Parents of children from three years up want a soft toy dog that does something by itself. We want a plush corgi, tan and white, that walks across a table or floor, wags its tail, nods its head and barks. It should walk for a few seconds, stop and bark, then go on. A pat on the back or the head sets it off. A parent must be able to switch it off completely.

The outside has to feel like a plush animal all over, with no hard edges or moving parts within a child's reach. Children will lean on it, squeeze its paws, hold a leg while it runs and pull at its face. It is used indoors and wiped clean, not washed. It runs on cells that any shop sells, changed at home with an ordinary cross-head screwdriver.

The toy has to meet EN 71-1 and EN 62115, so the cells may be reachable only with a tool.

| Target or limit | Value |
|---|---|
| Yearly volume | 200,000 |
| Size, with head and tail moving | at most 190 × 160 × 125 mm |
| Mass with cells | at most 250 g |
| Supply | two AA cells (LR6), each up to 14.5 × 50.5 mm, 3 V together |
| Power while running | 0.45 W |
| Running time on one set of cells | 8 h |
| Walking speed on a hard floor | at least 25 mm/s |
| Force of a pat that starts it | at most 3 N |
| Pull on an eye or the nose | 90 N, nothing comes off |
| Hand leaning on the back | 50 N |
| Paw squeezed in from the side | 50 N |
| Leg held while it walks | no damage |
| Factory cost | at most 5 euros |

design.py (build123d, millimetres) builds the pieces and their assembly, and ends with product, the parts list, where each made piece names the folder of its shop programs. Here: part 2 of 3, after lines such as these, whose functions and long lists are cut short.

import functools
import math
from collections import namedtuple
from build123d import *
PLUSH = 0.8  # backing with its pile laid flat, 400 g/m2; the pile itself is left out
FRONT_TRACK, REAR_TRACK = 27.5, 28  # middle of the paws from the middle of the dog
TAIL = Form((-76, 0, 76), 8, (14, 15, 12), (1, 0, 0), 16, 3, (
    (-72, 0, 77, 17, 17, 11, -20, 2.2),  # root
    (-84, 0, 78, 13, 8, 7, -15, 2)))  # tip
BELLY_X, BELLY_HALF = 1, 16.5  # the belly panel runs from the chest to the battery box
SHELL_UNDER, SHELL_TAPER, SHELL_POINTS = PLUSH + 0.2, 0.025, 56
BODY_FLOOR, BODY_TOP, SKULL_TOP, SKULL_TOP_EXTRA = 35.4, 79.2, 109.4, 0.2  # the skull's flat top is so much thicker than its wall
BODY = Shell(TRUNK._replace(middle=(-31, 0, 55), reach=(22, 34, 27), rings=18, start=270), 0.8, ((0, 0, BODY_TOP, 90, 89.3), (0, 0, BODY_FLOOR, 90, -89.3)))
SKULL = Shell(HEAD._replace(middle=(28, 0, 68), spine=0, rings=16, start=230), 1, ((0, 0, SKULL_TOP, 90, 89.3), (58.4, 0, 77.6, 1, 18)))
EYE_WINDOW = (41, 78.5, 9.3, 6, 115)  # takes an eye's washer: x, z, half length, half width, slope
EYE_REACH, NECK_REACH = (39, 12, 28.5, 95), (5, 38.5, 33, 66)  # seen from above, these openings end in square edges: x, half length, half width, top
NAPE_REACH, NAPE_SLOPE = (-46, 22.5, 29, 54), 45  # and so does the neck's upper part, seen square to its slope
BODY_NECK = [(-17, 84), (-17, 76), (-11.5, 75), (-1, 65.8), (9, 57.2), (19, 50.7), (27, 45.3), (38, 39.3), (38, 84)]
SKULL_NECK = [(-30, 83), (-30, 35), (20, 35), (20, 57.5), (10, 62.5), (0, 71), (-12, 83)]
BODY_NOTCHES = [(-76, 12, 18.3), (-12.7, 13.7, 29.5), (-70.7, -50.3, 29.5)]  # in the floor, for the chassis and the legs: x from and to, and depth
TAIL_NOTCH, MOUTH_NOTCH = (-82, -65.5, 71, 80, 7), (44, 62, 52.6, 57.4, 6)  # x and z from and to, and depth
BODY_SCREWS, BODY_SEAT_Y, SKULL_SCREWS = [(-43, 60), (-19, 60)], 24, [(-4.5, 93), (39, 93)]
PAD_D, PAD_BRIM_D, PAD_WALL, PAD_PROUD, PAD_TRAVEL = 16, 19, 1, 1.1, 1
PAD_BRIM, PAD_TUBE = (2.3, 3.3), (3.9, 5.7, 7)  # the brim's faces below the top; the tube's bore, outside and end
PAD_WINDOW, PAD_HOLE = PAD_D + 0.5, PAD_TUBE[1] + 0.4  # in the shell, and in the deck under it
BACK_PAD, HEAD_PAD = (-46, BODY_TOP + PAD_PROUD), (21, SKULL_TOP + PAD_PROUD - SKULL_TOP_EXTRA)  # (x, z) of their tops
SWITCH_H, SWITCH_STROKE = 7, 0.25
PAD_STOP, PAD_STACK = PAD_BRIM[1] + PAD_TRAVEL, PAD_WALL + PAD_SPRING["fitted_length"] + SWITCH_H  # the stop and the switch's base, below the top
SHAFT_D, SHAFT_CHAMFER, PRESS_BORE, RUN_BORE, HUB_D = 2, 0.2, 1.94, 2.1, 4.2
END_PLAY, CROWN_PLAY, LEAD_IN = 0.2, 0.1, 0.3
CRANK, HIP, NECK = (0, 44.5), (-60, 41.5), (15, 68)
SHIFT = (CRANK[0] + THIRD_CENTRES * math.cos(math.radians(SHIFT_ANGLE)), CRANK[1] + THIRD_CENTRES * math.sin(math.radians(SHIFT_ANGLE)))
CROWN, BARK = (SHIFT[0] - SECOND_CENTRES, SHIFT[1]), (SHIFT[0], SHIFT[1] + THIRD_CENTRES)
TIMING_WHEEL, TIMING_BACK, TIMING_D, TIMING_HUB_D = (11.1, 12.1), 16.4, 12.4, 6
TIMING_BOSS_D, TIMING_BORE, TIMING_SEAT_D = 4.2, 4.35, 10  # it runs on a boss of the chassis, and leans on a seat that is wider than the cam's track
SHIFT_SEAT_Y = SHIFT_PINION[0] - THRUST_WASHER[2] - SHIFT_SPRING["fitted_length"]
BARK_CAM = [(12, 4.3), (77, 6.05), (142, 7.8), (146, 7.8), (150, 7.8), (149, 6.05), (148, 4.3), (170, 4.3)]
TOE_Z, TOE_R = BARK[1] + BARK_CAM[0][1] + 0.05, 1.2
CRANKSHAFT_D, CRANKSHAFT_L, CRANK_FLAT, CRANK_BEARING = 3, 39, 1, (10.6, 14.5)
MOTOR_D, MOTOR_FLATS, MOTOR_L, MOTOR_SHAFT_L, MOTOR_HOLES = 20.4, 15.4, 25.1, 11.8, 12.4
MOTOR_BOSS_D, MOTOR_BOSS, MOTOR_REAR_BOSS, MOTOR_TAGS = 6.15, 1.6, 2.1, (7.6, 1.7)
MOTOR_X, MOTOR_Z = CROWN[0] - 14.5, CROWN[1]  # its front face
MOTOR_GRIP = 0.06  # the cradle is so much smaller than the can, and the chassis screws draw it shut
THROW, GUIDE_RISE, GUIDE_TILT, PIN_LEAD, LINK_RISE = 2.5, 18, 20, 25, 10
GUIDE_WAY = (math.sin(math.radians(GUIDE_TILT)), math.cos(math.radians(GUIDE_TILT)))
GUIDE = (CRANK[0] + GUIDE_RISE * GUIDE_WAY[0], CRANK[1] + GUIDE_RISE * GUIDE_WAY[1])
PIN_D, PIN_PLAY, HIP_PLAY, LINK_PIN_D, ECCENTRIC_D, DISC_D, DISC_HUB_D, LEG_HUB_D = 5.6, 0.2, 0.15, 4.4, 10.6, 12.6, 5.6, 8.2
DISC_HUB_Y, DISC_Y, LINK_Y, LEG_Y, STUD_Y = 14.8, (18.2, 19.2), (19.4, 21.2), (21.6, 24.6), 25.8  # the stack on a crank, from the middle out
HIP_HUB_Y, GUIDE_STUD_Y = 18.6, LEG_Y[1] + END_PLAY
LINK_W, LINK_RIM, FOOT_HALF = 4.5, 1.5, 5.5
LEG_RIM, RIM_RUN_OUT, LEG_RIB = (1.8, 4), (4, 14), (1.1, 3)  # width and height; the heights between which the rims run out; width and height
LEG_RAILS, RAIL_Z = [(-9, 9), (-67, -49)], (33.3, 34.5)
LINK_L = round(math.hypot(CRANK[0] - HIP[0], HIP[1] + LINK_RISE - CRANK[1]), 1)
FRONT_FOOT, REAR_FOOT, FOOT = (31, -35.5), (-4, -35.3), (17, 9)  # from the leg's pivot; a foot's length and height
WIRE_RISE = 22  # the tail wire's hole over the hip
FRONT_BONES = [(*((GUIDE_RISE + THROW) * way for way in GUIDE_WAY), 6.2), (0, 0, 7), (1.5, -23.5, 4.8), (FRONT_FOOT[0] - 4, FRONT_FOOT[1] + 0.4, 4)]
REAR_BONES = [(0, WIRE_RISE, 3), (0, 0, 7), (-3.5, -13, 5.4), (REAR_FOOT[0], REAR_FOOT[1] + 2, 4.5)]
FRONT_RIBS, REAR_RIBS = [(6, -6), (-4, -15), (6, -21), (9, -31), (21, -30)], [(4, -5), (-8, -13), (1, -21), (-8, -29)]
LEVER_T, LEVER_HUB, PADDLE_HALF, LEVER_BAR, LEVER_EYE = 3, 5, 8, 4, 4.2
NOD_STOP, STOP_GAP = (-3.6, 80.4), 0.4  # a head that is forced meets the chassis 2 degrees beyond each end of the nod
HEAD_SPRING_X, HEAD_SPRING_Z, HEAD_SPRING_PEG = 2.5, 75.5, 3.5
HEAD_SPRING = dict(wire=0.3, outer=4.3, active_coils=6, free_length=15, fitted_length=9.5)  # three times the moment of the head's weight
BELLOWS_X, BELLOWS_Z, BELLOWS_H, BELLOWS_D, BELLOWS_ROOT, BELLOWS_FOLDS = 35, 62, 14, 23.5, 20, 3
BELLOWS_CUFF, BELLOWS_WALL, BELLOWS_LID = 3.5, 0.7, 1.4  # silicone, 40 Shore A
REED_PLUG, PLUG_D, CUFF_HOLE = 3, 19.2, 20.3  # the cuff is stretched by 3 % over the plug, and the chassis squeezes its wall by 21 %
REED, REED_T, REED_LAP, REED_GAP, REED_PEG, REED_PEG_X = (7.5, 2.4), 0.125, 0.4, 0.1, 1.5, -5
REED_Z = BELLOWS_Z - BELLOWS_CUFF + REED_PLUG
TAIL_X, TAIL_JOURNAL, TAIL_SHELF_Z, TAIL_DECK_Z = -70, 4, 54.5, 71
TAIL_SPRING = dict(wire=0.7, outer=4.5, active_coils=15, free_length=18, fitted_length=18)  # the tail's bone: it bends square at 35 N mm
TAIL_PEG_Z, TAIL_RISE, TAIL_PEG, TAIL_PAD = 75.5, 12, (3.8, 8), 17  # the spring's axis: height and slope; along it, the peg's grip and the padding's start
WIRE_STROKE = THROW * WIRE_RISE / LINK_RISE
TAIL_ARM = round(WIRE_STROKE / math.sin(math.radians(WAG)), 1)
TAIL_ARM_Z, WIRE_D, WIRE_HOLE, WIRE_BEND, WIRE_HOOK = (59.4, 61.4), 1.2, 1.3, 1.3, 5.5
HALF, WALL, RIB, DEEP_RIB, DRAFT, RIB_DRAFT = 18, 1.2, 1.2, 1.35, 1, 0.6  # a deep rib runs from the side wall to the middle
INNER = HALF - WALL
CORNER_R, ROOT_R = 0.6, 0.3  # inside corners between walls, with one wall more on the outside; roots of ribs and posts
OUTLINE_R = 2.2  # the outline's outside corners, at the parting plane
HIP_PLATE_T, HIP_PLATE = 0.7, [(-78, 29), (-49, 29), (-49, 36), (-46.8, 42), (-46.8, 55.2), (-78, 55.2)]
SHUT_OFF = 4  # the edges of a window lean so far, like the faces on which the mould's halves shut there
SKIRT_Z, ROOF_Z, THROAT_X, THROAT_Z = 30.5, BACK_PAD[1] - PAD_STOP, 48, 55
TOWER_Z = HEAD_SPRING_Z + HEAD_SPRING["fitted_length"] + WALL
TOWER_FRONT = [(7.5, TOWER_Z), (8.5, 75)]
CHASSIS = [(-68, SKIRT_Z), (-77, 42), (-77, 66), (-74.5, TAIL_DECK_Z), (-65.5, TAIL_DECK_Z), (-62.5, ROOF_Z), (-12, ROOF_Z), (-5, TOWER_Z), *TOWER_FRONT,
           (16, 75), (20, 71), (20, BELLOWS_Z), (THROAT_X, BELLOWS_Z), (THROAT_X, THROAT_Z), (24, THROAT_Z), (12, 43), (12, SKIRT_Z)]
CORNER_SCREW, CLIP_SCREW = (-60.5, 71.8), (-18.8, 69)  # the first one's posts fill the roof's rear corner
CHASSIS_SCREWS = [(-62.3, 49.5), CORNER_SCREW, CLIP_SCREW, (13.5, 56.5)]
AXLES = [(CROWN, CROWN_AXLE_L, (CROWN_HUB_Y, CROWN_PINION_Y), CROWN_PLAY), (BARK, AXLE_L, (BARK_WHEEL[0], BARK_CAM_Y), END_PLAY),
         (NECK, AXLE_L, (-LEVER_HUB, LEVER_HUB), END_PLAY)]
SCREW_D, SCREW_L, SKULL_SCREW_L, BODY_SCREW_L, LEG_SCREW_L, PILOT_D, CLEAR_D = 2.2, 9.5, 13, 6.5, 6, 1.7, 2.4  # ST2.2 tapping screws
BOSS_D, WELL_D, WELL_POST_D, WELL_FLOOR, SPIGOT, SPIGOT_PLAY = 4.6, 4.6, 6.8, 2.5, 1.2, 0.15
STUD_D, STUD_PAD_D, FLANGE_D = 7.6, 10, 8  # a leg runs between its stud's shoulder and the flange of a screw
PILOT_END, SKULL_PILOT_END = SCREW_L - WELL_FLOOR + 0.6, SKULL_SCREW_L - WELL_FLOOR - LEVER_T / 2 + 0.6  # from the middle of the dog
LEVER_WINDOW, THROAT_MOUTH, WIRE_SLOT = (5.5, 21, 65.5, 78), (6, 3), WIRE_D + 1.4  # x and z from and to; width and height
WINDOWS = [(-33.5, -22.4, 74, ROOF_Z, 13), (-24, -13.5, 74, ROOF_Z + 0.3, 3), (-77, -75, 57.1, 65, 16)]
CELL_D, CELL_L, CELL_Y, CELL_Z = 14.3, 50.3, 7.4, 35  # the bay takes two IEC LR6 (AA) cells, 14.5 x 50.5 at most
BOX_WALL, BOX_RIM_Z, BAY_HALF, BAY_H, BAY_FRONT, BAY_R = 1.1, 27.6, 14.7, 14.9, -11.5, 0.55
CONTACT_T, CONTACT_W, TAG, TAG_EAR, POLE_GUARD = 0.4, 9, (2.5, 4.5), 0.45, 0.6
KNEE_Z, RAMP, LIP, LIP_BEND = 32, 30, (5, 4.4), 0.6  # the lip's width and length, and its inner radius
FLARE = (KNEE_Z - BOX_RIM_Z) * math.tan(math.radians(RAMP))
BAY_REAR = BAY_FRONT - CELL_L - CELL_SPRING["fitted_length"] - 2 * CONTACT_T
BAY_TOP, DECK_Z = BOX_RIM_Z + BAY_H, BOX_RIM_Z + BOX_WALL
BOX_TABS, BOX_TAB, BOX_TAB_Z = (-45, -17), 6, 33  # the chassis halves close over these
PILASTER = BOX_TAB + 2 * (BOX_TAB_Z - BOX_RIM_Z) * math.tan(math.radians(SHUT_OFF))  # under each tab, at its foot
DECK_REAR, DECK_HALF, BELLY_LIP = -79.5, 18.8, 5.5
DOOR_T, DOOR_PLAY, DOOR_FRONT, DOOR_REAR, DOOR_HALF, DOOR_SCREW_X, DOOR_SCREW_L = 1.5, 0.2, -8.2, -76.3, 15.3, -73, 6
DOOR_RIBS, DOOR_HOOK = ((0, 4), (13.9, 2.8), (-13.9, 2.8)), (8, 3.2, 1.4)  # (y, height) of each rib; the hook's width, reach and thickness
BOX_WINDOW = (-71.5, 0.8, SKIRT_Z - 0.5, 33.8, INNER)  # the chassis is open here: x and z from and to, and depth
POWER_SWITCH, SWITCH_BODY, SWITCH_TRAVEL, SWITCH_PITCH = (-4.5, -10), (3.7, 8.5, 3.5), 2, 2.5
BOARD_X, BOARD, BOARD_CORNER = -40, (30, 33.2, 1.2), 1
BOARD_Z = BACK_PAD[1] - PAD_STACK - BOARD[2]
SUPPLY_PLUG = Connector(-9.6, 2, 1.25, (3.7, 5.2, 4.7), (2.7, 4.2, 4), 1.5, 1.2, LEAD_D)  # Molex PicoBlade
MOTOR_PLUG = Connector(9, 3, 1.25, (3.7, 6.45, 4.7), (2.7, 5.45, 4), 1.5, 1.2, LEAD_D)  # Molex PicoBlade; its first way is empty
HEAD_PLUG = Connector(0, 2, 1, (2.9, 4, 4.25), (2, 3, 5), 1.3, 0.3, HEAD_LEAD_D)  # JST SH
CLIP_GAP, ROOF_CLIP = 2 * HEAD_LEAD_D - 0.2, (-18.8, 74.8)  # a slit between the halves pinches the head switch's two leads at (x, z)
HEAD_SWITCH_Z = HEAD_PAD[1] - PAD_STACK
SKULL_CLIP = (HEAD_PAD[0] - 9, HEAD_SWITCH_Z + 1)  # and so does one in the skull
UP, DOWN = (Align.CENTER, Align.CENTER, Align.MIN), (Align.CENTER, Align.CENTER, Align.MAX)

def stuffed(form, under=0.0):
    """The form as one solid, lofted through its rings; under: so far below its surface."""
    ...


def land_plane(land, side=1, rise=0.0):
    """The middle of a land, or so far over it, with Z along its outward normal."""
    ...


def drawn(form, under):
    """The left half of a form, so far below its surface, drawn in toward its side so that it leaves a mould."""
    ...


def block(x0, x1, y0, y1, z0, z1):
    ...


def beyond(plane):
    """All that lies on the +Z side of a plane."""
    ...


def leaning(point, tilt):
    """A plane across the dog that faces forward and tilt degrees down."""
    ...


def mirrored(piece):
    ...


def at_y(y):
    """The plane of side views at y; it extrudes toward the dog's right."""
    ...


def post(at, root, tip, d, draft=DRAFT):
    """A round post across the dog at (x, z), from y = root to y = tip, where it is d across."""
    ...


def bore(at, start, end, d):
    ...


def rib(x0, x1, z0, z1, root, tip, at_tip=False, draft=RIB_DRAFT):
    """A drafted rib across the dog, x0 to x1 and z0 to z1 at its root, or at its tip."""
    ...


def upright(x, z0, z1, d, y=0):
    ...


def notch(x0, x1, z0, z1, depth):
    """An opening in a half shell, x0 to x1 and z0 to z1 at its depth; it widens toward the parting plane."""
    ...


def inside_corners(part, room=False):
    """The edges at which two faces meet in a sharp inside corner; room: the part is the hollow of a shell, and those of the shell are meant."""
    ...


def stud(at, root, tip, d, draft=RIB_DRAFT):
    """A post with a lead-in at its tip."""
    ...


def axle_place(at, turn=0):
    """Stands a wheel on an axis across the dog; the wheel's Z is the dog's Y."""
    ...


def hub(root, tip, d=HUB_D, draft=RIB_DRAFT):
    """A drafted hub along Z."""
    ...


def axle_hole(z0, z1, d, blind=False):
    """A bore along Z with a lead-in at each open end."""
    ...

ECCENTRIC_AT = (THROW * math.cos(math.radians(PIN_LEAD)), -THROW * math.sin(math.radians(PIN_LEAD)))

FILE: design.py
@functools.cache
def make_crank_disc_left():
    """Its Z runs outward from the middle of the dog, and its pin stands on +X. It is pressed on until the shaft meets the floor of its bore."""
    shoulder = LEG_Y[0] - END_PLAY
    with BuildPart() as disc:
        with Locations((*ECCENTRIC_AT, DISC_Y[0])):
            Cylinder(DISC_D / 2, DISC_Y[1] - DISC_Y[0], align=UP)
            Cylinder(ECCENTRIC_D / 2, shoulder - DISC_Y[0], align=UP)
        chamfer(disc.edges().sort_by(Axis.Z)[-1], LEAD_IN)
        add(hub(DISC_Y[0], DISC_HUB_Y, DISC_HUB_D))
        with Locations((THROW, 0)):
            add(hub(shoulder, STUD_Y, PIN_D))
        chamfer(disc.edges().filter_by(GeomType.CIRCLE).sort_by(Axis.Z)[0], LEAD_IN)
        chamfer(disc.edges().filter_by(GeomType.CIRCLE).sort_by(Axis.Z)[-1], LEAD_IN)
        with BuildSketch(Plane.XY.offset(DISC_HUB_Y)):
            Circle(CRANKSHAFT_D / 2 - 0.04)
            with Locations((CRANK_FLAT - 0.02, 0)):
                Rectangle(2, CRANKSHAFT_D, align=(Align.MIN, Align.CENTER), mode=Mode.SUBTRACT)
        extrude(amount=CRANKSHAFT_L / 2 - DISC_HUB_Y, mode=Mode.SUBTRACT)
        with Locations((0, 0, DISC_HUB_Y)):
            Cone(CRANKSHAFT_D / 2 + LEAD_IN, CRANK_FLAT - 0.2, 0.8, align=UP, mode=Mode.SUBTRACT)
        with Locations((THROW, 0, STUD_Y)):
            Cylinder(PILOT_D / 2, LEG_SCREW_L + 0.5, align=DOWN, mode=Mode.SUBTRACT)
    return disc.part


def make_crank_disc_right():
    return mirrored(make_crank_disc_left())


def make_side_link():
    """From the eccentric along +X to the rear leg; beyond the crank disc, the bar and its eye are thicker toward the chassis."""
    thick, spacer, ring = LINK_Y[1] - LINK_Y[0], LINK_Y[1] - HIP_HUB_Y, (ECCENTRIC_D + PIN_PLAY) / 2 + LINK_RIM
    with BuildPart() as link:
        with BuildSketch():
            with Locations((LINK_L / 2, 0)):
                Rectangle(LINK_L, LINK_W)
            Circle(ring)
        extrude(amount=thick)
        with Locations((ring, 0)):
            Box(LINK_L - ring, LINK_W, spacer, align=(Align.MIN, Align.CENTER, Align.MIN))
        add(axle_hole(0, thick, ECCENTRIC_D + PIN_PLAY), mode=Mode.SUBTRACT)
        with Locations((LINK_L, 0)):
            Cylinder((LINK_PIN_D + PIN_PLAY) / 2 + 0.8 * spacer, spacer, align=UP)  # a rim wide enough for fine-blanking
            add(axle_hole(0, spacer, LINK_PIN_D + PIN_PLAY), mode=Mode.SUBTRACT)
    return link.part


def leg_outline(bones, inset=0.0):
    """Circles, each joined to the next by their tangents."""
    with BuildSketch() as outline:
        for x, z, r in bones:
            with Locations((x, z)):
                Circle(r - inset)
        for (x0, z0, r0), (x1, z1, r1) in zip(bones, bones[1:]):
            way, spread = math.atan2(z1 - z0, x1 - x0), math.acos((r0 - r1) / math.hypot(x1 - x0, z1 - z0))
            corners = ((x0, z0, r0, -spread), (x1, z1, r1, -spread), (x1, z1, r1, spread), (x0, z0, r0, spread))
            Polygon(*[(x + (r - inset) * math.cos(way + a), z + (r - inset) * math.sin(way + a)) for x, z, r, a in corners], align=None)
    return outline.sketch


def leg_blank(bones, ribs, foot, track):
    """A left leg about its pivot: a plate along the bones, with rims, ribs and a hub on its outer face, and a hollow foot."""
    (rim, rim_h), (full, gone), rim_top = LEG_RIM, RIM_RUN_OUT, LEG_Y[1] + LEG_RIM[1]
    with BuildPart() as leg:
        for y, draft in ((LEG_Y[0], 0), (rim_top, 0.08)):
            with BuildSketch(at_y(y)):
                add(leg_outline(bones, draft))
        loft(ruled=True)
        for y, draft in ((LEG_Y[1], 0.05), (rim_top, 0)):
            with BuildSketch(at_y(y)):
                add(leg_outline(bones, rim + draft))
        loft(ruled=True, mode=Mode.SUBTRACT)
        with BuildSketch(Plane.YZ):
            Polygon((rim_top, full), (rim_top, 40), (LEG_Y[1], 40), (LEG_Y[1], gone), align=None)
        extrude(amount=30, both=True, mode=Mode.SUBTRACT)
        with BuildSketch(at_y(LEG_Y[1])):
            for a, b in zip(ribs, ribs[1:]):
                SlotCenterPoint((Vector(a) + Vector(b)) / 2, b, LEG_RIB[0])
            add(leg_outline(bones, rim / 2), mode=Mode.INTERSECT)
        extrude(amount=-LEG_RIB[1])
        add(bore((0, 0), LEG_Y[1], STUD_Y - END_PLAY, LEG_HUB_D))
        with BuildSketch(at_y(LEG_Y[0])), Locations(foot):
            SlotOverall(*FOOT)
        extrude(amount=LEG_Y[0] - track - FOOT_HALF, taper=DRAFT)
        with BuildSketch(at_y(track + FOOT_HALF)), Locations(foot):
            SlotOverall(FOOT[0] - 3, FOOT[1] - 3)
        extrude(amount=track + FOOT_HALF - LEG_Y[0] - LEG_RIM[0], taper=DRAFT, mode=Mode.SUBTRACT)
    return leg.part


def hub_bore(at, mouth, end, d):
    """The bore for a stud: it tapers like the stud, and has a lead-in at its mouth."""
    funnel = Solid.make_cone(d / 2 + 0.1 + LEAD_IN, d / 2 - 0.1, LEAD_IN + 0.2, Plane((at[0], mouth, at[1]), z_dir=(0, end - mouth, 0)))
    return post(at, mouth, end, d, RIB_DRAFT) + funnel


@functools.cache
def make_front_leg_left():
    with BuildPart() as leg:
        add(leg_blank(FRONT_BONES, FRONT_RIBS, FRONT_FOOT, FRONT_TRACK))
        add(hub_bore((0, 0), LEG_Y[0], STUD_Y, PIN_D + PIN_PLAY), mode=Mode.SUBTRACT)
        with BuildSketch(at_y(LEG_Y[1])), Locations(GUIDE_RISE * Vector(GUIDE_WAY)):
            SlotCenterToCenter(2 * THROW + 0.6, PIN_D + PIN_PLAY + 0.1, rotation=90 - GUIDE_TILT)
        extrude(amount=LEG_Y[1] - LEG_Y[0], mode=Mode.SUBTRACT)
    return leg.part


def make_front_leg_right():
    return mirrored(make_front_leg_left())


@functools.cache
def make_rear_leg_left():
    """Its hub, the tail wire's hole and the link's pin find their places one after the other."""
    with BuildPart() as leg:
        add(leg_blank(REAR_BONES, REAR_RIBS, REAR_FOOT, REAR_TRACK))
        add([bore((0, 0), LEG_Y[0], HIP_HUB_Y, LEG_HUB_D), bore((0, WIRE_RISE), LEG_Y[0], HIP_HUB_Y, 4.6), stud((0, LINK_RISE), LEG_Y[0], HIP_HUB_Y, LINK_PIN_D)])
        add(hub_bore((0, 0), HIP_HUB_Y, STUD_Y, PIN_D + HIP_PLAY), mode=Mode.SUBTRACT)
        add([bore((0, WIRE_RISE), HIP_HUB_Y, LEG_Y[1], WIRE_HOLE), post((0, LINK_RISE), LEG_Y[1], HIP_HUB_Y + RIB, LINK_PIN_D - 2 * RIB)], mode=Mode.SUBTRACT)
        add(post((0, WIRE_RISE), HIP_HUB_Y, HIP_HUB_Y + 1, WIRE_HOLE - 0.1, 40), mode=Mode.SUBTRACT)  # a funnel for the wire
    return leg.part


def make_rear_leg_right():
    return mirrored(make_rear_leg_left())


def on_crank(turn):
    """Where a crank stands that has turned so far forward from the top."""
    return CRANK[0] + THROW * math.sin(math.radians(turn)), CRANK[1] + THROW * math.cos(math.radians(turn))


def hip_angle(eccentric):
    """How far a rear leg stands turned while its eccentric is at that place."""
    reach = Vector(eccentric) - Vector(HIP)
    spread = math.acos((LINK_RISE ** 2 + reach.length ** 2 - LINK_L ** 2) / (2 * LINK_RISE * reach.length))
    return 90 - math.degrees(math.atan2(reach.Y, reach.X) + spread)


def shoulder_angle(pin):
    return math.degrees(math.atan2(GUIDE[0] - pin[0], GUIDE[1] - pin[1])) - GUIDE_TILT


CRANK_TURN = {1: 7, -1: 187}
ECCENTRIC, CRANK_PIN = ({side: on_crank(turn + ahead) for side, turn in CRANK_TURN.items()} for ahead in (0, PIN_LEAD))
FRONT_LEG_PLACE = {side: Pos(pin[0], 0, pin[1]) * Rot(0, shoulder_angle(pin), 0) for side, pin in CRANK_PIN.items()}
REAR_LEG_PLACE = {side: Pos(HIP[0], 0, HIP[1]) * Rot(0, hip_angle(ECCENTRIC[side]), 0) for side in (1, -1)}
FORELEG_PLACE = {side: FRONT_LEG_PLACE[side] * FRONT_LEG_PLACE[-1].inverse() * Pos(0, side * FRONT_TRACK, 0) for side in (1, -1)}
HINDLEG_PLACE = {side: REAR_LEG_PLACE[side] * Pos(-HIP[0], side * REAR_TRACK, -HIP[1]) for side in (1, -1)}
LINK_PIN = {side: tuple((REAR_LEG_PLACE[side] * Pos(0, 0, LINK_RISE)).position)[::2] for side in (1, -1)}


# ================================================================ shells, sounder and tail drive
def make_bark_lever():
    """Its hooked toe lies on the bark cam, its paddle on the bellows, and its frame carries the skull. 30 N on the nose give 35 MPa."""
    toe_x, paddle, ((rear_x, top), (front_x, _)) = BARK[0], BELLOWS_Z + BELLOWS_H, SKULL_SCREWS
    paddle_end, (crest, foot), back = BELLOWS_X + PADDLE_HALF, TOWER_FRONT, HEAD_SPRING_Z + 1.1
    with BuildPart() as lever:
        with BuildSketch(Plane.XZ):
            Polygon((toe_x - TOE_R, TOE_Z + TOE_R), (toe_x + 8.5, TOE_Z - 0.3), (NECK[0] - 7, NECK[1] - 3), (NECK[0], NECK[1] - 3), (NECK[0] + 3, NECK[1]),
                    (NECK[0] + 5, paddle), (paddle_end, paddle), (paddle_end, paddle + 2), (front_x + LEVER_BAR / 2, top + LEVER_BAR / 2), (rear_x, top + LEVER_BAR / 2),
                    (rear_x, top - LEVER_BAR / 2), (crest[0] + STOP_GAP, top - LEVER_BAR - 1), (crest[0] + STOP_GAP, crest[1]), (foot[0] + STOP_GAP, HEAD_SPRING_Z),
                    (HEAD_SPRING_X - 2.6, HEAD_SPRING_Z), (HEAD_SPRING_X - 3.5, back), (toe_x + 0.6, back), (toe_x - TOE_R, back - 1.6), align=None)
            with BuildSketch(mode=Mode.SUBTRACT), Locations(BARK):  # a lobe that has let the toe fall passes under this arch
                Circle(BARK_CAM[2][1] + 0.35)
                with Locations((TOE_R, 0)):
                    Rectangle(20, 20, align=(Align.MAX, Align.CENTER), mode=Mode.SUBTRACT)
            Polygon((NECK[0], paddle + LEVER_BAR), (paddle_end - LEVER_BAR - 0.5, paddle + LEVER_BAR), (front_x - LEVER_BAR / 2, top - LEVER_BAR / 2),
                    (NECK[0] - 2, top - LEVER_BAR / 2), align=None, mode=Mode.SUBTRACT)
            for at, r in (((toe_x, TOE_Z + TOE_R), TOE_R), (NECK, 3), *((at, LEVER_EYE) for at in SKULL_SCREWS)):
                with Locations(at):
                    Circle(r)
        extrude(amount=LEVER_T / 2, both=True)
        for side in (1, -1):
            add(post(NECK, 0, side * LEVER_HUB, 5.4))
            add(rib(BELLOWS_X - PADDLE_HALF, paddle_end + 0.5, paddle - 0.05, paddle + 1.6, 0, side * PADDLE_HALF))
        with Locations((HEAD_SPRING_X, 0, HEAD_SPRING_Z)):  # a long peg keeps the spring in place while the chassis is open
            Cone(LEVER_T / 2 - 0.05, 1.1, HEAD_SPRING_PEG, align=UP)
        add(axle_place(NECK) * axle_hole(-LEVER_HUB, LEVER_HUB, RUN_BORE), mode=Mode.SUBTRACT)
        add([axle_place(at) * axle_hole(-LEVER_T / 2, LEVER_T / 2, BOSS_D + SPIGOT_PLAY) for at in SKULL_SCREWS], mode=Mode.SUBTRACT)
    return lever.part


@functools.cache
def shell_body(shell, wall=0.0):
    """The left half as a solid; wall: the room inside a wall of that thickness."""
    with BuildPart() as body:
        add(drawn(shell.form, SHELL_UNDER + wall))
        for flat in shell.flats:
            add(beyond(land_plane(flat, rise=-wall)), mode=Mode.SUBTRACT)
    return body.part


def neck_opening(outline, depth, lean):
    with BuildPart() as opening:
        with BuildSketch(Plane.XZ):
            Polygon(*outline, align=None)
        extrude(amount=-depth, taper=lean)
    return opening.part


def reach(x, half_length, half_width, top):
    with BuildPart() as column:
        with BuildSketch(), Locations((x, 0)):
            Ellipse(half_length, half_width)
        extrude(amount=top)
        split(bisect_by=Plane.XZ, keep=Keep.BOTTOM)
    return column.part


def eye_window():
    with BuildPart() as window:
        for y, draft in ((0, 0.3), (40, -0.3)):
            with BuildSketch(at_y(y)), Locations(EYE_WINDOW[:2]):
                Ellipse(EYE_WINDOW[2] + draft, EYE_WINDOW[3] + draft, rotation=EYE_WINDOW[4])
        loft(ruled=True)
        add(reach(*EYE_REACH), mode=Mode.INTERSECT)
    return window.part


def pad_hole(pad):
    return upright(pad[0], pad[1] - PAD_BRIM[1], pad[1] + 1, PAD_WINDOW)


def body_windows():
    """The openings for the neck and the tail, and those in the floor."""
    return [neck_opening(BODY_NECK, 36, SHUT_OFF), notch(*TAIL_NOTCH), *[notch(x0, x1, BODY_FLOOR - 0.2, BODY_FLOOR + 1.6, depth) for x0, x1, depth in BODY_NOTCHES]]


@functools.cache
def body_hollow():
    """All that is open inside the left body shell: its room and openings, less the posts that stand on the chassis."""
    with BuildPart() as hollow:
        add(shell_body(BODY, BODY.wall))
        add([*body_windows(), pad_hole(BACK_PAD)])
        for at in BODY_SCREWS:  # each post is cupped over its boss
            add(post(at, 40, BODY_SEAT_Y - 1, WELL_D + 2), mode=Mode.SUBTRACT)
            add([hub_bore(at, BODY_SEAT_Y - 1, BODY_SEAT_Y, BOSS_D + SPIGOT_PLAY), bore(at, BODY_SEAT_Y, BODY_SEAT_Y + WALL, CLEAR_D)])
    return hollow.part


def body_wells():
    """The hollows of the screw posts, which open to the outside."""
    return [post(at, 40, BODY_SEAT_Y + WALL, WELL_D) for at in BODY_SCREWS]


@functools.cache
def make_body_shell_left():
    """It gives the trunk its shape, and keeps cloth and fingers off the cranks and links."""
    with BuildPart() as shell:
        add(shell_body(BODY))
        add(body_hollow(), mode=Mode.SUBTRACT)
        add(body_wells(), mode=Mode.SUBTRACT)
    return shell.part


def make_body_shell_right():
    return mirrored(make_body_shell_left())


@functools.cache
def skull_hollow(side):
    """All that is open inside a half of the skull, drawn on the left; the screws go in from the right."""
    (x, top), root, seat = HEAD_PAD, 36, LEVER_T / 2
    with BuildPart() as hollow:
        add(shell_body(SKULL, SKULL.wall))
        add(beyond(land_plane(SKULL.flats[0], rise=-SKULL.wall - SKULL_TOP_EXTRA)), mode=Mode.SUBTRACT)
        # screw posts, each tied to the wall
        for at, tie in zip(SKULL_SCREWS, (-12, 12)):
            add([post(at, root, seat, WELL_D + 2 if side < 0 else BOSS_D + 1),
                 rib(*sorted((at[0], at[0] + tie)), at[1] - 0.5, at[1] + 0.5, root, seat + 0.5, at_tip=True)], mode=Mode.SUBTRACT)
        # a shelf for the head switch, a deck for its pad to sit down on, a web between them, and the clip for its leads
        add([rib(x - 3, x + 3, HEAD_SWITCH_Z - 1, HEAD_SWITCH_Z, root, 0, at_tip=True),
             rib(x - 4.5, x + 4.5, top - PAD_STOP - 1.1, top - PAD_STOP - 0.1, root, 0, at_tip=True),
             rib(x - 0.5, x + 0.5, HEAD_SWITCH_Z - 0.5, top - PAD_STOP - 0.5, root, 3.2, at_tip=True),
             rib(SKULL_CLIP[0] - RIB / 2, SKULL_CLIP[0] + RIB / 2, SKULL_CLIP[1] - 1.5, SKULL_CLIP[1] + 1.5, root, CLIP_GAP / 2, at_tip=True)], mode=Mode.SUBTRACT)
        under_deck = inside_corners(hollow.part, room=True).filter_by_position(Axis.Z, 0, top - PAD_STOP - 1)
        fillet(under_deck.filter_by_position(Axis.Y, seat, root), SKULL.wall / 4)
        for at in SKULL_SCREWS:  # each post ends in a spigot in the bark lever
            add(stud(at, seat, seat - SPIGOT, BOSS_D), mode=Mode.SUBTRACT)
            add(bore(at, 0, seat + WELL_FLOOR, CLEAR_D) if side < 0 else pilot(at, 0, SKULL_PILOT_END))
        add(upright(x, top - PAD_STOP - 2, top - PAD_STOP + 1, PAD_HOLE))
        add([neck_opening(SKULL_NECK, 50, DRAFT), reach(*NECK_REACH), Rot(0, NAPE_SLOPE, 0) * reach(*NAPE_REACH)])
        add([eye_window(), pad_hole(HEAD_PAD), notch(*MOUTH_NOTCH)])
    return hollow.part


def skull_wells(side):
    """The hollows of the screw posts, which open to the outside."""
    floor = SKULL_PILOT_END if side > 0 else LEVER_T / 2 + WELL_FLOOR
    return [post(at, 36, floor, WELL_D if side < 0 else CLEAR_D) for at in SKULL_SCREWS]


def skull_half(side):
    with BuildPart() as shell:
        add(shell_body(SKULL))
        add(skull_hollow(side), mode=Mode.SUBTRACT)
        add(skull_wells(side), mode=Mode.SUBTRACT)
    return shell.part


def make_skull_left():
    return skull_half(1)


def make_skull_right():
    return mirrored(skull_half(-1))


def pad_room():
    """The hollow under a touch pad's crown."""
    return hub(-PAD_BRIM[1], -PAD_WALL, PAD_D - 2 * PAD_WALL - 0.1)


def make_touch_pad():
    """Its top lies on Z = 0. The brim is captive under the shell, and the tube holds the spring over the switch's stem."""
    bore_d, tube_d, tube_end = PAD_TUBE
    with BuildPart() as pad:
        Cylinder(PAD_D / 2, PAD_BRIM[0], align=DOWN)
        fillet(pad.edges().sort_by(Axis.Z)[-1], 0.8)
        with Locations((0, 0, -PAD_BRIM[0])):
            Cylinder(PAD_BRIM_D / 2, PAD_BRIM[1] - PAD_BRIM[0], align=DOWN)
        add(pad_room(), mode=Mode.SUBTRACT)
        add(hub(-PAD_WALL, -tube_end, tube_d))
        add(hub(-tube_end, -PAD_WALL, bore_d - 0.15), mode=Mode.SUBTRACT)
    return pad.part


def bellows_body(inside=False):
    """Stands on Z = 0, with its cuff below; inside: the air in it."""
    pitch, wall = (BELLOWS_H - BELLOWS_LID) / BELLOWS_FOLDS, BELLOWS_WALL * inside
    root, crest, top = BELLOWS_ROOT / 2 - wall, BELLOWS_D / 2 - wall, BELLOWS_H - BELLOWS_LID * inside
    slip = wall / 2  # keeps the wall's thickness on the slopes
    folds = [(r, k * pitch + z) for k in range(BELLOWS_FOLDS)
             for r, z in ((root, 0.1 + slip), (crest, pitch / 2 - 0.6 + slip), (crest, pitch / 2 + 0.6 - slip), (root, pitch - 0.1 - slip))]
    with BuildPart() as body:
        with BuildSketch(Plane.XZ):
            Polygon((0, -BELLOWS_CUFF), (root, -BELLOWS_CUFF), *folds, (root, top), (0, top), align=None)
        revolve(axis=Axis.Z)
    return body.part


def make_bellows():
    with BuildPart() as bellows:
        add(bellows_body())
        add(bellows_body(inside=True), mode=Mode.SUBTRACT)
    return bellows.part


def make_reed_plate():
    """A plug for the bellows' cuff, with a foot that stands on the throat's floor; the reed hangs from the ceiling of its chamber."""
    foot, (length, width), root = THROAT_Z + WALL + 0.15 - REED_Z, REED, REED_PEG_X + 1.8
    with BuildPart() as plate:
        add(hub(-REED_PLUG, 0, PLUG_D))
        chamfer(plate.edges().sort_by(Axis.Z)[-1], 0.5)
        with Locations((0, 0, foot)):
            Cylinder(PLUG_D / 2 + 1, -foot - REED_PLUG, align=UP)
            Box(PLUG_D + 2, THROAT_MOUTH[0], 1, align=UP, mode=Mode.SUBTRACT)  # lets the air through
        add(reed_chamber(), mode=Mode.SUBTRACT)
        with BuildSketch(Plane.XZ), Locations((root, -RIB)):  # the seat
            Polygon((0, 0), (length + 0.5, 0), (length + 0.5, REED_GAP), align=None)
        extrude(amount=width / 2 + 0.5, both=True, mode=Mode.SUBTRACT)
        with Locations((root + length / 2, 0)):
            Box(length - 2 * REED_LAP, width - 2 * REED_LAP, 4, mode=Mode.SUBTRACT)
        with Locations((REED_PEG_X, 0, -RIB)):
            Cylinder(REED_PEG / 2, 1, align=DOWN)
    return plate.part


def reed_chamber():
    return hub(THROAT_Z - REED_Z, -RIB, PLUG_D - 2 * WALL - 0.2, DRAFT)


def make_reed():
    with BuildPart() as reed:
        with BuildSketch():
            with Locations((REED_PEG_X + 1.3 + REED[0] / 2, 0)):
                RectangleRounded(REED[0] + 1, REED[1], 0.2)
            with Locations((REED_PEG_X, 0)):
                RectangleRounded(3.6, 4.4, 0.5)
                Circle(REED_PEG / 2 + 0.05, mode=Mode.SUBTRACT)
        extrude(amount=REED_T)
    return reed.part


TAIL_PLACE = Pos(TAIL_X, 0, TAIL_PEG_Z) * Rot(0, TAIL_RISE - 90, 0)  # its Z runs to the tail's tip


def make_tail_lever():
    """An upright journal between two collars, with a peg for the tail's spring above and the crank arm between its bearings."""
    collar, peg_d = TAIL_DECK_Z + END_PLAY, TAIL_SPRING["outer"] - 2 * TAIL_SPRING["wire"] + 0.08
    with BuildPart() as lever:
        with Locations(TAIL_PLACE):
            Cylinder(peg_d / 2, TAIL_PEG[1], align=UP)  # the spring is twisted on, and bites its own thread
        chamfer(lever.edges().filter_by(GeomType.CIRCLE).sort_by(Axis.X)[0], 0.4)
        add(upright(TAIL_X, TAIL_SHELF_Z - 0.5, TAIL_PEG_Z + 2.5, TAIL_JOURNAL))
        add([upright(TAIL_X, z, z + RIB, TAIL_JOURNAL + 2.5) for z in (collar, TAIL_DECK_Z - WALL - RIB - 0.3)])
        add(rib(TAIL_X - 1.9, TAIL_X + 1.9, *TAIL_ARM_Z, 0, TAIL_ARM + 1.9))
        add(upright(TAIL_X, *TAIL_ARM_Z, WIRE_HOLE, TAIL_ARM), mode=Mode.SUBTRACT)
    return lever.part

def tail_socket():
    return hub(TAIL_PAD, TAIL_PEG[0] + TAIL_SPRING["fitted_length"], TAIL_SPRING["outer"])


def make_tail_pad():
    """Built on the spring's axis; it fills the tail's tip and covers the spring's end."""
    with BuildPart() as pad:
        add(TAIL_PLACE.inverse() * (stuffed(TAIL, PLUSH) & beyond(Plane(TAIL_PLACE).offset(TAIL_PAD))))
        add(tail_socket(), mode=Mode.SUBTRACT)
    return pad.part


WIRE_START = (REAR_LEG_PLACE[1] * Pos(0, LEG_Y[1], WIRE_RISE)).position
WIRE_PATH = [(0, 0, 0), (0, TAIL_ARM - WIRE_START.Y, 0), (TAIL_X - WIRE_START.X, TAIL_ARM - WIRE_START.Y, 0), (TAIL_X - WIRE_START.X, TAIL_ARM - WIRE_START.Y, -WIRE_HOOK)]


def make_tail_wire():
    with BuildPart() as wire:
        with BuildLine():
            FilletPolyline(*WIRE_PATH, radius=WIRE_BEND)
        with BuildSketch(Plane.XZ):
            Circle(WIRE_D / 2)
        sweep()
    return wire.part


# ================================================================ chassis
MOTOR_PLACE = Plane((MOTOR_X, 0, MOTOR_Z), x_dir=(0, 1, 0), z_dir=(1, 0, 0)).location


@functools.cache
def chassis_body(under=0.0):
    """The left half as a solid; under: the room inside a wall of that thickness."""
    with BuildPart() as body:
        with BuildSketch(Plane.XZ):
            Polygon(*CHASSIS[::-1], align=None)
            if under:
                offset(amount=-under, kind=Kind.INTERSECTION)
        extrude(amount=under - HALF)
        hollow = inside_corners(body.part)
        proud = body.edges().filter_by(Axis.Y) - hollow
        fillet(hollow, CORNER_R + under)
        fillet(proud, OUTLINE_R - under)
        draft(body.faces() - body.faces().filter_by(Axis.Y), Plane.XZ, -DRAFT)
        fillet(body.faces().sort_by(Axis.Y)[-1].edges(), CORNER_R + WALL - under)
    return body.part


def axle_seats(side):
    """Each axle's place, the tip of its post and the floor of its hole, from the middle toward that side."""
    return [(at, side * hub_ends[side > 0] + play, side * sum(hub_ends) / 2 + length / 2 + 0.2) for at, length, hub_ends, play in AXLES]


def chassis_wells(side):
    """The hollows of the screw and axle posts, which open to the outside."""
    screws = [post(at, HALF + 2, PILOT_END if side > 0 else WELL_FLOOR, WELL_D if side < 0 or at == CORNER_SCREW else CLEAR_D) for at in CHASSIS_SCREWS]
    return screws + [post(at, HALF + 1, floor + RIB, SHAFT_D) for at, _, floor in axle_seats(side) if floor < INNER - RIB]


def pilot(at, mouth, floor):
    """A hole across the dog for a tapping screw."""
    return post(at, mouth, floor, PILOT_D - 0.12, RIB_DRAFT)


def hip_plate():
    with BuildPart() as plate:
        with BuildSketch(at_y(INNER + 0.5)):
            Polygon(*HIP_PLATE, align=None)
        extrude(amount=HIP_PLATE_T + 0.5)
    return plate.part


def chassis_windows():
    """The bottom, for the battery box, and the windows in the roof and the rear wall."""
    return [notch(*BOX_WINDOW) - hip_plate(), *[notch(*window) for window in WINDOWS]]


def chassis_half(side):
    """Drawn on the left; the screws go in from the right."""
    left, root, motor_rear = side > 0, INNER + 0.5, MOTOR_X - MOTOR_L
    motor_z = (MOTOR_Z - MOTOR_FLATS / 2 - 2, MOTOR_Z + MOTOR_FLATS / 2 + 2)
    x0, x1, z0, z1 = BOARD_X - BOARD[0] / 2 - 0.15, BOARD_X + BOARD[0] / 2 + 0.15, BOARD_Z - 0.1, BOARD_Z + BOARD[2] + 0.1  # the board's slot
    with BuildPart() as half:
        # motor cradle: a rib round the front boss, one round the can, and a stop behind it
        add(rib(MOTOR_X + 0.05, MOTOR_X + 0.05 + DEEP_RIB, *motor_z, root, 0))
        add(rib(motor_rear + 7, motor_rear + 7 + DEEP_RIB, *motor_z, root, 0))
        add([rib(motor_rear - DEEP_RIB - 0.05, motor_rear - 0.05, *heights, root, 2) for heights in ((motor_z[0], MOTOR_Z - 3.5), (MOTOR_Z + 3.5, MOTOR_Z + 7))])
        # axle posts, which stop short of the hubs; the neck's is tied to the front wall and the roof
        add([post(at, root, tip, HUB_D) for at, tip, _ in axle_seats(side)])
        add(rib(NECK[0], NECK[0] + 4.5, NECK[1] - RIB / 2, NECK[1] + RIB / 2, root, LEVER_HUB + 1))
        add(rib(NECK[0] - RIB - 0.4, NECK[0] - 0.4, NECK[1], NECK[1] + 6.5, root, LEVER_HUB + 1))
        # the board's rail, the tail's shelf, the head spring's deck, the stop for the lever's toe, and the clip for the head switch's leads
        add(block(x0 - RIB, x1 + RIB, INNER - 1.8, root, z0 - RIB, z1 + RIB))
        add(rib(TAIL_X - 6.4, TAIL_X + 3.8, TAIL_SHELF_Z, TAIL_SHELF_Z + DEEP_RIB, root, 0))
        add(rib(NOD_STOP[0] + 0.5, HEAD_SPRING_X + 5, TOWER_Z - 2 * WALL, TOWER_Z, root, 0))
        add(rib(NOD_STOP[0], NOD_STOP[0] + DEEP_RIB, NOD_STOP[1], TOWER_Z, root, 0))
        add(rib(ROOF_CLIP[0] - RIB / 2, ROOF_CLIP[0] + RIB / 2, CLIP_SCREW[1] + (2 if left else 3), ROOF_Z, root, CLIP_GAP / 2, at_tip=True))
        # the plate behind the hip, and the walls round them all
        add(hip_plate())
        add(chassis_body(WALL / 2), mode=Mode.INTERSECT)
        add(chassis_body() - chassis_body(WALL))
        # screw posts; the left ones end in spigots that locate the halves
        add([stud(at, INNER, -SPIGOT, BOSS_D, DRAFT) if left else post(at, INNER, 0, WELL_POST_D) for at in CHASSIS_SCREWS if at != CORNER_SCREW])
        # the crankshaft's bearing, and outside the backing rails for the legs and the bosses for the body shell
        add(post(CRANK, root, CRANK_BEARING[1] - WALL, DISC_HUB_D + 2.8))
        add([rib(*ends, *RAIL_Z, HALF, LEG_Y[0] - 0.3) for ends in LEG_RAILS])
        add([stud(at, HALF, BODY_SEAT_Y, BOSS_D) for at in BODY_SCREWS])
        fillet(inside_corners(half.part), ROOT_R)
        add(post(CORNER_SCREW, INNER, 0, WELL_POST_D))
        if left:
            add(stud(CORNER_SCREW, 0, -SPIGOT, BOSS_D, DRAFT))
        # seats of the motor and the axles
        add(MOTOR_PLACE * hub(-1, 3, MOTOR_BOSS_D + 0.05, draft=0), mode=Mode.SUBTRACT)
        between_flats = rib(motor_rear + 1, MOTOR_X - 1, MOTOR_Z - MOTOR_FLATS / 2 - 0.15, MOTOR_Z + MOTOR_FLATS / 2 + 0.15, 0, 12)
        add(between_flats & MOTOR_PLACE * hub(-MOTOR_L, 0, MOTOR_D - MOTOR_GRIP, draft=0), mode=Mode.SUBTRACT)
        add([axle_place(at) * axle_hole(tip, floor, SHAFT_D + 0.03, blind=True) for at, tip, floor in axle_seats(side)], mode=Mode.SUBTRACT)
        # bearings of the shift shaft and the crankshaft; the timing gear runs on the left one's boss. The crank's hub passes the wall with little play
        seat = TIMING_WHEEL[0] if left else -SHIFT_SEAT_Y
        add(stud(SHIFT, root, seat, TIMING_BOSS_D - 0.05))
        if left:
            add(post(SHIFT, root, TIMING_BACK, TIMING_SEAT_D))
        add(axle_place(SHIFT) * axle_hole(seat, HALF, RUN_BORE), mode=Mode.SUBTRACT)
        add(post(CRANK, root, CRANK_BEARING[0], CRANKSHAFT_D + 3))
        add(post(CRANK, HALF, CRANK_BEARING[1], DISC_HUB_D + 0.3, RIB_DRAFT), mode=Mode.SUBTRACT)
        add(axle_place(CRANK) * axle_hole(*CRANK_BEARING, CRANKSHAFT_D + 0.1), mode=Mode.SUBTRACT)
        # studs for the legs
        for at, shoulder, end in ((HIP, HIP_HUB_Y, STUD_Y), (GUIDE, LEG_Y[0], GUIDE_STUD_Y)):
            add(post(at, HALF, min(HALF + RIB, shoulder - END_PLAY), STUD_PAD_D))
            add(post(at, HALF, shoulder - END_PLAY, STUD_D))
            add(stud(at, HALF, end, PIN_D))
            add(pilot(at, end, end - LEG_SCREW_L - 1), mode=Mode.SUBTRACT)
        # screw holes
        add([pilot(at, BODY_SEAT_Y, HALF) for at in BODY_SCREWS], mode=Mode.SUBTRACT)
        for at in CHASSIS_SCREWS:
            add(pilot(at, -SPIGOT, PILOT_END) if left else [bore(at, 0, WELL_FLOOR, CLEAR_D), hub_bore(at, 0, SPIGOT, BOSS_D + SPIGOT_PLAY)], mode=Mode.SUBTRACT)
        add(chassis_wells(side), mode=Mode.SUBTRACT)
        # board slot, with a lead-in
        add(block(x0, x1, 0, INNER, z0, z1), mode=Mode.SUBTRACT)
        with BuildSketch(at_y(INNER - 1.8)), Locations((BOARD_X, (z0 + z1) / 2)):
            Rectangle(x1 - x0 + 2 * LEAD_IN, z1 - z0 + 2 * LEAD_IN)
        extrude(amount=-0.7, taper=30, mode=Mode.SUBTRACT)
        # tail bearings and the head spring's cup
        add(upright(TAIL_X, TAIL_SHELF_Z - 1, TAIL_DECK_Z + 1, TAIL_JOURNAL + 0.25), mode=Mode.SUBTRACT)
        add(upright(HEAD_SPRING_X, TOWER_Z - 2 * WALL, TOWER_Z - WALL, HEAD_SPRING["outer"] + 0.5), mode=Mode.SUBTRACT)
        # openings: the windows, then for the battery box's tabs, the bellows, the throat, the lever and the back pad
        add(chassis_windows(), mode=Mode.SUBTRACT)
        add([block(x - BOX_TAB / 2 - 0.1, x + BOX_TAB / 2 + 0.1, INNER, HALF, BOX_TAB_Z - 0.1, BOX_TAB_Z + WALL + 0.1) for x in BOX_TABS], mode=Mode.SUBTRACT)
        add(upright(BELLOWS_X, BELLOWS_Z - 2, BELLOWS_Z + 1, CUFF_HOLE), mode=Mode.SUBTRACT)
        add(block(THROAT_X - 2 * WALL, THROAT_X, 0, THROAT_MOUTH[0] / 2, THROAT_Z + 2, THROAT_Z + 2 + THROAT_MOUTH[1]), mode=Mode.SUBTRACT)
        add(block(*LEVER_WINDOW[:2], 0, LEVER_T / 2 + 0.5, *LEVER_WINDOW[2:]), mode=Mode.SUBTRACT)
        add(upright(BACK_PAD[0], ROOF_Z - 2, ROOF_Z + 1, PAD_HOLE), mode=Mode.SUBTRACT)
        add(rib(DOOR_SCREW_X - 3, DOOR_SCREW_X - 1.3, DECK_Z + 2, CHASSIS[1][1] - 1.8, 0, 2.5))  # keeps the door's nut in its pocket
        if left:  # slot for the tail wire
            with BuildSketch(at_y(HALF)), Locations((HIP[0], HIP[1] + WIRE_RISE - 0.35)):
                SlotCenterToCenter(2 * WIRE_STROKE + 0.6, WIRE_SLOT)
            extrude(amount=WALL, mode=Mode.SUBTRACT)
        else:  # holds the power switch down
            add(rib(POWER_SWITCH[0] + 0.8, POWER_SWITCH[0] + 2.4, DECK_Z + SWITCH_BODY[2], DECK_Z + SWITCH_BODY[2] + 5, root, 7))
    return half.part


def make_chassis_left():
    return chassis_half(1)


def make_chassis_right():
    return mirrored(chassis_half(-1))


# ================================================================ battery box, contacts and board
def tapered_box(x0, x1, half, root, tip, draft=RIB_DRAFT):
    """A drafted block along Z, x0 to x1 long and 2 half wide at its root."""
    lean = abs(tip - root) * math.tan(math.radians(draft))
    return Solid.make_loft([Wire.make_polygon([(x0 + s, s - half, z), (x1 - s, s - half, z), (x1 - s, half - s, z), (x0 + s, half - s, z)]) for z, s in ((root, 0), (tip, lean))], ruled=True)


def cell_bay(wall=0.0):
    """The room for the cells, flared at both ends below the knee; wall: the outside of a wall of that thickness."""
    lean = (BAY_TOP - KNEE_Z) * math.tan(math.radians(RIB_DRAFT))
    levels = ((BOX_RIM_Z, FLARE + lean + 1.15 * wall, 2 * lean + wall), (KNEE_Z, lean + wall, lean + wall), (BAY_TOP + wall, wall, wall))
    with BuildPart() as bay:
        for z, longer, wider in levels:
            with BuildSketch(Plane.XY.offset(z)), Locations(((BAY_REAR + BAY_FRONT) / 2, 0)):
                RectangleRounded(BAY_FRONT - BAY_REAR + 2 * longer, 2 * (BAY_HALF + wider), BAY_R + 0.2 + wall)
        loft(ruled=True)
        fillet(bay.faces().sort_by(Axis.Z)[-1].edges(), BAY_R + wall)
    return bay.part


def door_outline(grown=0.0):
    with BuildSketch() as outline, Locations(((DOOR_REAR + DOOR_FRONT) / 2, 0)):
        RectangleRounded(DOOR_FRONT - DOOR_REAR + 2 * grown, 2 * (DOOR_HALF + grown), 1.2 + grown)
    return outline.sketch


def make_battery_box():
    (sx, sy), (sw, sl, _), skirt = POWER_SWITCH, SWITCH_BODY, DOOR_PLAY + BOX_WALL
    with BuildPart() as box:
        add(cell_bay(BOX_WALL))
        with BuildSketch(Plane.XY.offset(BOX_RIM_Z)):  # the deck; the skin is glued to its edge
            with Locations(((DECK_REAR + BELLY_X) / 2, 0)):
                RectangleRounded(BELLY_X - DECK_REAR, 2 * DECK_HALF, 1.5)
            with Locations(*[(x, side * HALF) for x in BOX_TABS for side in (1, -1)]):
                Rectangle(PILASTER + 0.2, 2 * (HALF - DOOR_HALF - skirt), mode=Mode.SUBTRACT)
        extrude(amount=BOX_WALL)
        add(tapered_box(BELLY_X - BOX_WALL - 0.1, BELLY_X, BELLY_HALF - 1.5, BOX_RIM_Z, BOX_RIM_Z - BELLY_LIP))  # the belly panel is glued to this lip
        fillet(inside_corners(box.part).filter_by_position(Axis.Z, BOX_RIM_Z, DECK_Z + 0.1), BAY_R)
        with BuildSketch(Plane.XY.offset(BOX_RIM_Z)):  # the skirt round the door
            add(door_outline(skirt))
            add(door_outline(DOOR_PLAY), mode=Mode.SUBTRACT)
        extrude(amount=-DOOR_T)
        with BuildSketch(Plane.XY.offset(DECK_Z)):
            with Locations((sx, sy)):
                Rectangle(sw + 2.2, sl + 2.2)
                Rectangle(sw + 0.1, sl + 0.1, mode=Mode.SUBTRACT)
            with Locations((DOOR_SCREW_X, 0)):
                Circle(3.3)
                RegularPolygon(1.98, 6, major_radius=False, rotation=30, mode=Mode.SUBTRACT)  # ISO 4032 M2
        extrude(amount=1.8)
        for x in BOX_TABS:  # each tab stands out from a pilaster, and has a lead-in
            for z, width, draft in ((BOX_RIM_Z, PILASTER, 0.06), (BOX_TAB_Z, BOX_TAB, 0)):
                with BuildSketch(Plane.XY.offset(z)), Locations((x, 0)):
                    Rectangle(width, 2 * (INNER - 0.1 - draft))
            loft(ruled=True)
            with BuildPart() as tab:
                add(block(x - BOX_TAB / 2, x + BOX_TAB / 2, -HALF, HALF, BOX_TAB_Z, BOX_TAB_Z + WALL))
                ends = tab.faces().filter_by(Axis.Y)
                chamfer(ends.edges(), LEAD_IN)
        add(cell_bay(), mode=Mode.SUBTRACT)
        add(block(BAY_REAR + 6, BAY_FRONT - 6, -0.5, 0.5, BAY_TOP - 3, BAY_TOP))  # parts the cells
        fillet(inside_corners(box.part).filter_by_position(Axis.Z, BAY_TOP - 0.1, BAY_TOP + 0.1), ROOT_R)
        guard_x = BAY_FRONT - CONTACT_T - POLE_GUARD  # a cell that is put in backward can't reach the plus plate
        with Locations(*[(0, -CELL_Y + side * (CONTACT_W / 2 + 0.85)) for side in (1, -1)]):
            add(tapered_box(guard_x, BAY_FRONT + 0.9, RIB / 2, BAY_TOP, KNEE_Z - 2) & beyond(leaning((guard_x, 0, KNEE_Z + 1.6), -RAMP - 5)))
        with Locations(*[(x, side * CELL_Y, BAY_TOP - BAY_R) for x in (BAY_REAR + CONTACT_T / 2, BAY_FRONT - CONTACT_T / 2) for side in (1, -1)]):
            Box(CONTACT_T + 0.1, TAG[0] + 0.1, BAY_R + BOX_WALL, align=UP, mode=Mode.SUBTRACT)
        add(door_notch(), mode=Mode.SUBTRACT)
        with Locations((sx, sy, BOX_RIM_Z)):
            Box(2.5, SWITCH_TRAVEL + 3, BOX_WALL, align=UP, mode=Mode.SUBTRACT)
        add(upright(DOOR_SCREW_X, BOX_RIM_Z, DECK_Z, 2.3), mode=Mode.SUBTRACT)
    return box.part


def door_notch():
    width, _, thick = DOOR_HOOK
    return block(BAY_FRONT - 1, DOOR_FRONT + DOOR_PLAY, -width / 2 - DOOR_PLAY, width / 2 + DOOR_PLAY, BOX_RIM_Z, DECK_Z + thick + 0.4)


def make_battery_door():
    """Its hook goes over the front deck, and a captive screw holds the other end."""
    (width, reach, thick), hook_z = DOOR_HOOK, DECK_Z + 0.1
    with BuildPart() as door:
        with BuildSketch(Plane.XY.offset(BOX_RIM_Z)):
            add(door_outline())
            with Locations((DOOR_SCREW_X, 0)):
                Circle(1.2, mode=Mode.SUBTRACT)
        extrude(amount=-DOOR_T)
        for y, height in DOOR_RIBS:
            with Locations((0, y)):
                add(tapered_box(BAY_REAR + 3, BAY_FRONT - 2, RIB / 2, BOX_RIM_Z, BOX_RIM_Z + height))
        with BuildSketch(Plane.XZ), Locations((DOOR_FRONT, hook_z)):
            Polygon((-thick, BOX_RIM_Z - hook_z), (0, BOX_RIM_Z - hook_z), (0, 0), (reach - 0.6, 0), (reach, 0.4), (reach, thick), (-thick, thick), align=None)
        extrude(amount=width / 2, both=True)
        fillet(inside_corners(door.part), ROOT_R)
        add(upright(DOOR_SCREW_X, BOX_RIM_Z - 0.4, BOX_RIM_Z, 4.4), mode=Mode.SUBTRACT)  # room for the screw's retainer
    return door.part


LIP_ROOT = KNEE_Z - CELL_Z + LIP_BEND * math.tan(math.radians(RAMP / 2))  # where a lip's bend begins, from the cell's axis


def contact_outline(places, staked, lip=0.0):
    """A plate behind the cells at these places, flat, with so much of each lip. A tag goes through the roof of the bay, where its edges are staked out into ears."""
    top = BAY_TOP - CELL_Z
    with BuildSketch() as outline:
        with Locations((0, top - BAY_R)):  # its shoulders stop at the roof's round
            RectangleRounded(max(places) - min(places) + CONTACT_W, top - BAY_R - LIP_ROOT - 0.8, 1, align=(Align.CENTER, Align.MAX))
        with Locations(*[(x, 0) for x in places]):
            Rectangle(LIP[0], lip - LIP_ROOT, align=(Align.CENTER, Align.MAX))
        with Locations(*[(x, top) for x in places]):
            RectangleRounded(TAG[0], 2 * TAG[1], 0.5)
            if staked:
                half = TAG[0] / 2
                Polygon((-half - TAG_EAR, BOX_WALL), (half + TAG_EAR, BOX_WALL), (half, BOX_WALL + 1), (-half, BOX_WALL + 1), align=None)
        if len(places) == 1:
            with Locations((0, top + TAG[1] - 1.3)):
                Circle(0.6, mode=Mode.SUBTRACT)  # the lead is hooked through before it is soldered
    return outline.sketch


def contact(places, staked):
    """The cell lies on Z = 0, and the lips are bent away from it."""
    hinge = Axis((0, LIP_ROOT, CONTACT_T + LIP_BEND), (-1, 0, 0))
    with BuildPart() as plate:
        extrude(contact_outline(places, staked), CONTACT_T)
        for end in plate.faces().group_by(Axis.Y)[0]:
            revolve(end, hinge, RAMP)
            extrude(end.rotate(hinge, RAMP), LIP[1])
    return plate.part


def make_cell_terminal(staked=True):
    return contact([0], staked)


def make_cell_bridge(staked=True):
    return contact([-CELL_Y, CELL_Y], staked)


def make_timer_board():
    with BuildPart() as board:
        with BuildSketch():
            RectangleRounded(BOARD[0], BOARD[1], BOARD_CORNER)
        extrude(amount=BOARD[2])
    return board.part


# ================================================================ bought parts
def make_motor():
    """Its front face lies on Z = 0, with the flats toward Y."""
    with BuildPart() as motor:
        with BuildSketch():
            Circle(MOTOR_D / 2)
            Rectangle(MOTOR_D, MOTOR_FLATS, mode=Mode.INTERSECT)
        extrude(amount=-MOTOR_L)
        fillet(motor.faces().sort_by(Axis.Z)[-1].edges(), 0.8)
        Cylinder(MOTOR_BOSS_D / 2, MOTOR_BOSS, align=UP)
        Cylinder(SHAFT_D / 2 + 0.02, 12, mode=Mode.SUBTRACT)
        with Locations((-MOTOR_HOLES / 2, 0), (MOTOR_HOLES / 2, 0)):  # M2, unused: the cradle holds the can
            Hole(0.8, 2)
        with Locations((0, 0, -MOTOR_L)):
            Cylinder(MOTOR_BOSS_D / 2, MOTOR_REAR_BOSS, align=DOWN)
            with Locations(MOTOR_TAGS, (-MOTOR_TAGS[0], -MOTOR_TAGS[1])):
                Box(1.6, 0.4, MOTOR_REAR_BOSS, align=DOWN)
    return motor.part


def make_motor_shaft():
    with BuildPart() as shaft:
        with Locations((0, 0, MOTOR_SHAFT_L)):
            Cylinder(SHAFT_D / 2, MOTOR_SHAFT_L + 5.9, align=DOWN)  # knurled under the pinion
        chamfer(shaft.edges().sort_by(Axis.Z)[-1], 0.2)
    return shaft.part


def make_cell():
    with BuildPart() as cell:
        Cylinder(CELL_D / 2, CELL_L - 1.2, align=UP)
        fillet(cell.edges().filter_by(GeomType.CIRCLE), 0.5)
        Cylinder(2.55, CELL_L, align=UP)
    return cell.part


def make_power_switch():
    """Its lever points to +Z and slides along X."""
    width, length, height = SWITCH_BODY
    with BuildPart() as body:
        Box(length - 0.4, width - 0.4, height, align=UP)
        with Locations((0, 0, 0.8)):
            Box(length, width, height - 0.8, align=UP)  # steel frame
        with Locations((0, 0, height)):
            Box(SWITCH_TRAVEL + 2.2, 1.7, 2, mode=Mode.SUBTRACT)
        with Locations(*[(x, 0, -1.2) for x in (-SWITCH_PITCH, 0, SWITCH_PITCH)]):
            Box(0.6, 0.4, 4)
    return body.part


def make_power_switch_lever():
    with BuildPart() as lever:
        with Locations((-SWITCH_TRAVEL / 2, 0, SWITCH_BODY[2] - 0.95)):
            Box(2, 1.5, 4.95, align=UP)
    return lever.part


def make_push_switch():
    """A 6 x 6 tactile switch with flat terminals."""
    with BuildPart() as body:
        Box(6, 6, 3.5, align=UP)
        with Locations((0, 0, 3.5)):
            Cylinder(1.85, 1.3, align=DOWN, mode=Mode.SUBTRACT)
        with Locations((0, -2.25), (0, 2.25)):
            Box(9, 0.7, 0.3, align=UP)
    return body.part


def make_push_switch_button():
    with BuildPart() as button:
        with Locations((0, 0, SWITCH_H)):
            Cylinder(1.75, SWITCH_H - 2.7, align=DOWN)
        chamfer(button.edges().sort_by(Axis.Z)[-1], 0.15)
    return button.part


def plug_outline(kind, grown=0.0):
    """A plug seen from above, with the rib that keys it."""
    depth, width, _ = kind.plug
    with BuildSketch() as outline:
        Rectangle(depth + 2 * grown, width + 2 * grown)
        with Locations((-depth / 2, 0)):
            Rectangle(0.5, 1.2 + 2 * grown)
    return outline.sketch


def ways_of(kind):
    """Where a connector's ways lie, from its middle."""
    return [(n - (kind.ways - 1) / 2) * kind.pitch for n in range(kind.ways)]


def board_socket(kind):
    """Upright, surface mount, with a solder tab at each end."""
    depth, width, height = kind.socket
    with BuildPart() as socket:
        Box(depth, width, height, align=UP)
        Box(depth - 1, width + 2 * kind.tab, 1.5, align=UP)
        with Locations(*[(-depth / 2, y) for y in ways_of(kind)]):
            Box(1.2, 0.3, 0.25, align=UP)
        with BuildSketch(Plane.XY.offset(kind.seat)):
            add(plug_outline(kind))
        extrude(amount=height, mode=Mode.SUBTRACT)
    return socket.part


def lead_plug(kind):
    """It is held in its socket by friction."""
    with BuildPart() as plug:
        extrude(plug_outline(kind, 0.015), kind.plug[2])
        with Locations(*[(0, y, kind.plug[2]) for y in ways_of(kind)]):
            Hole(kind.lead / 2 + 0.05, 1)
    return plug.part


def make_socket():
    return board_socket(SUPPLY_PLUG)


def make_plug():
    return lead_plug(SUPPLY_PLUG)


def make_wide_socket():
    return board_socket(MOTOR_PLUG)


def make_wide_plug():
    return lead_plug(MOTOR_PLUG)


def make_small_socket():
    return board_socket(HEAD_PLUG)


def make_small_plug():
    return lead_plug(HEAD_PLUG)
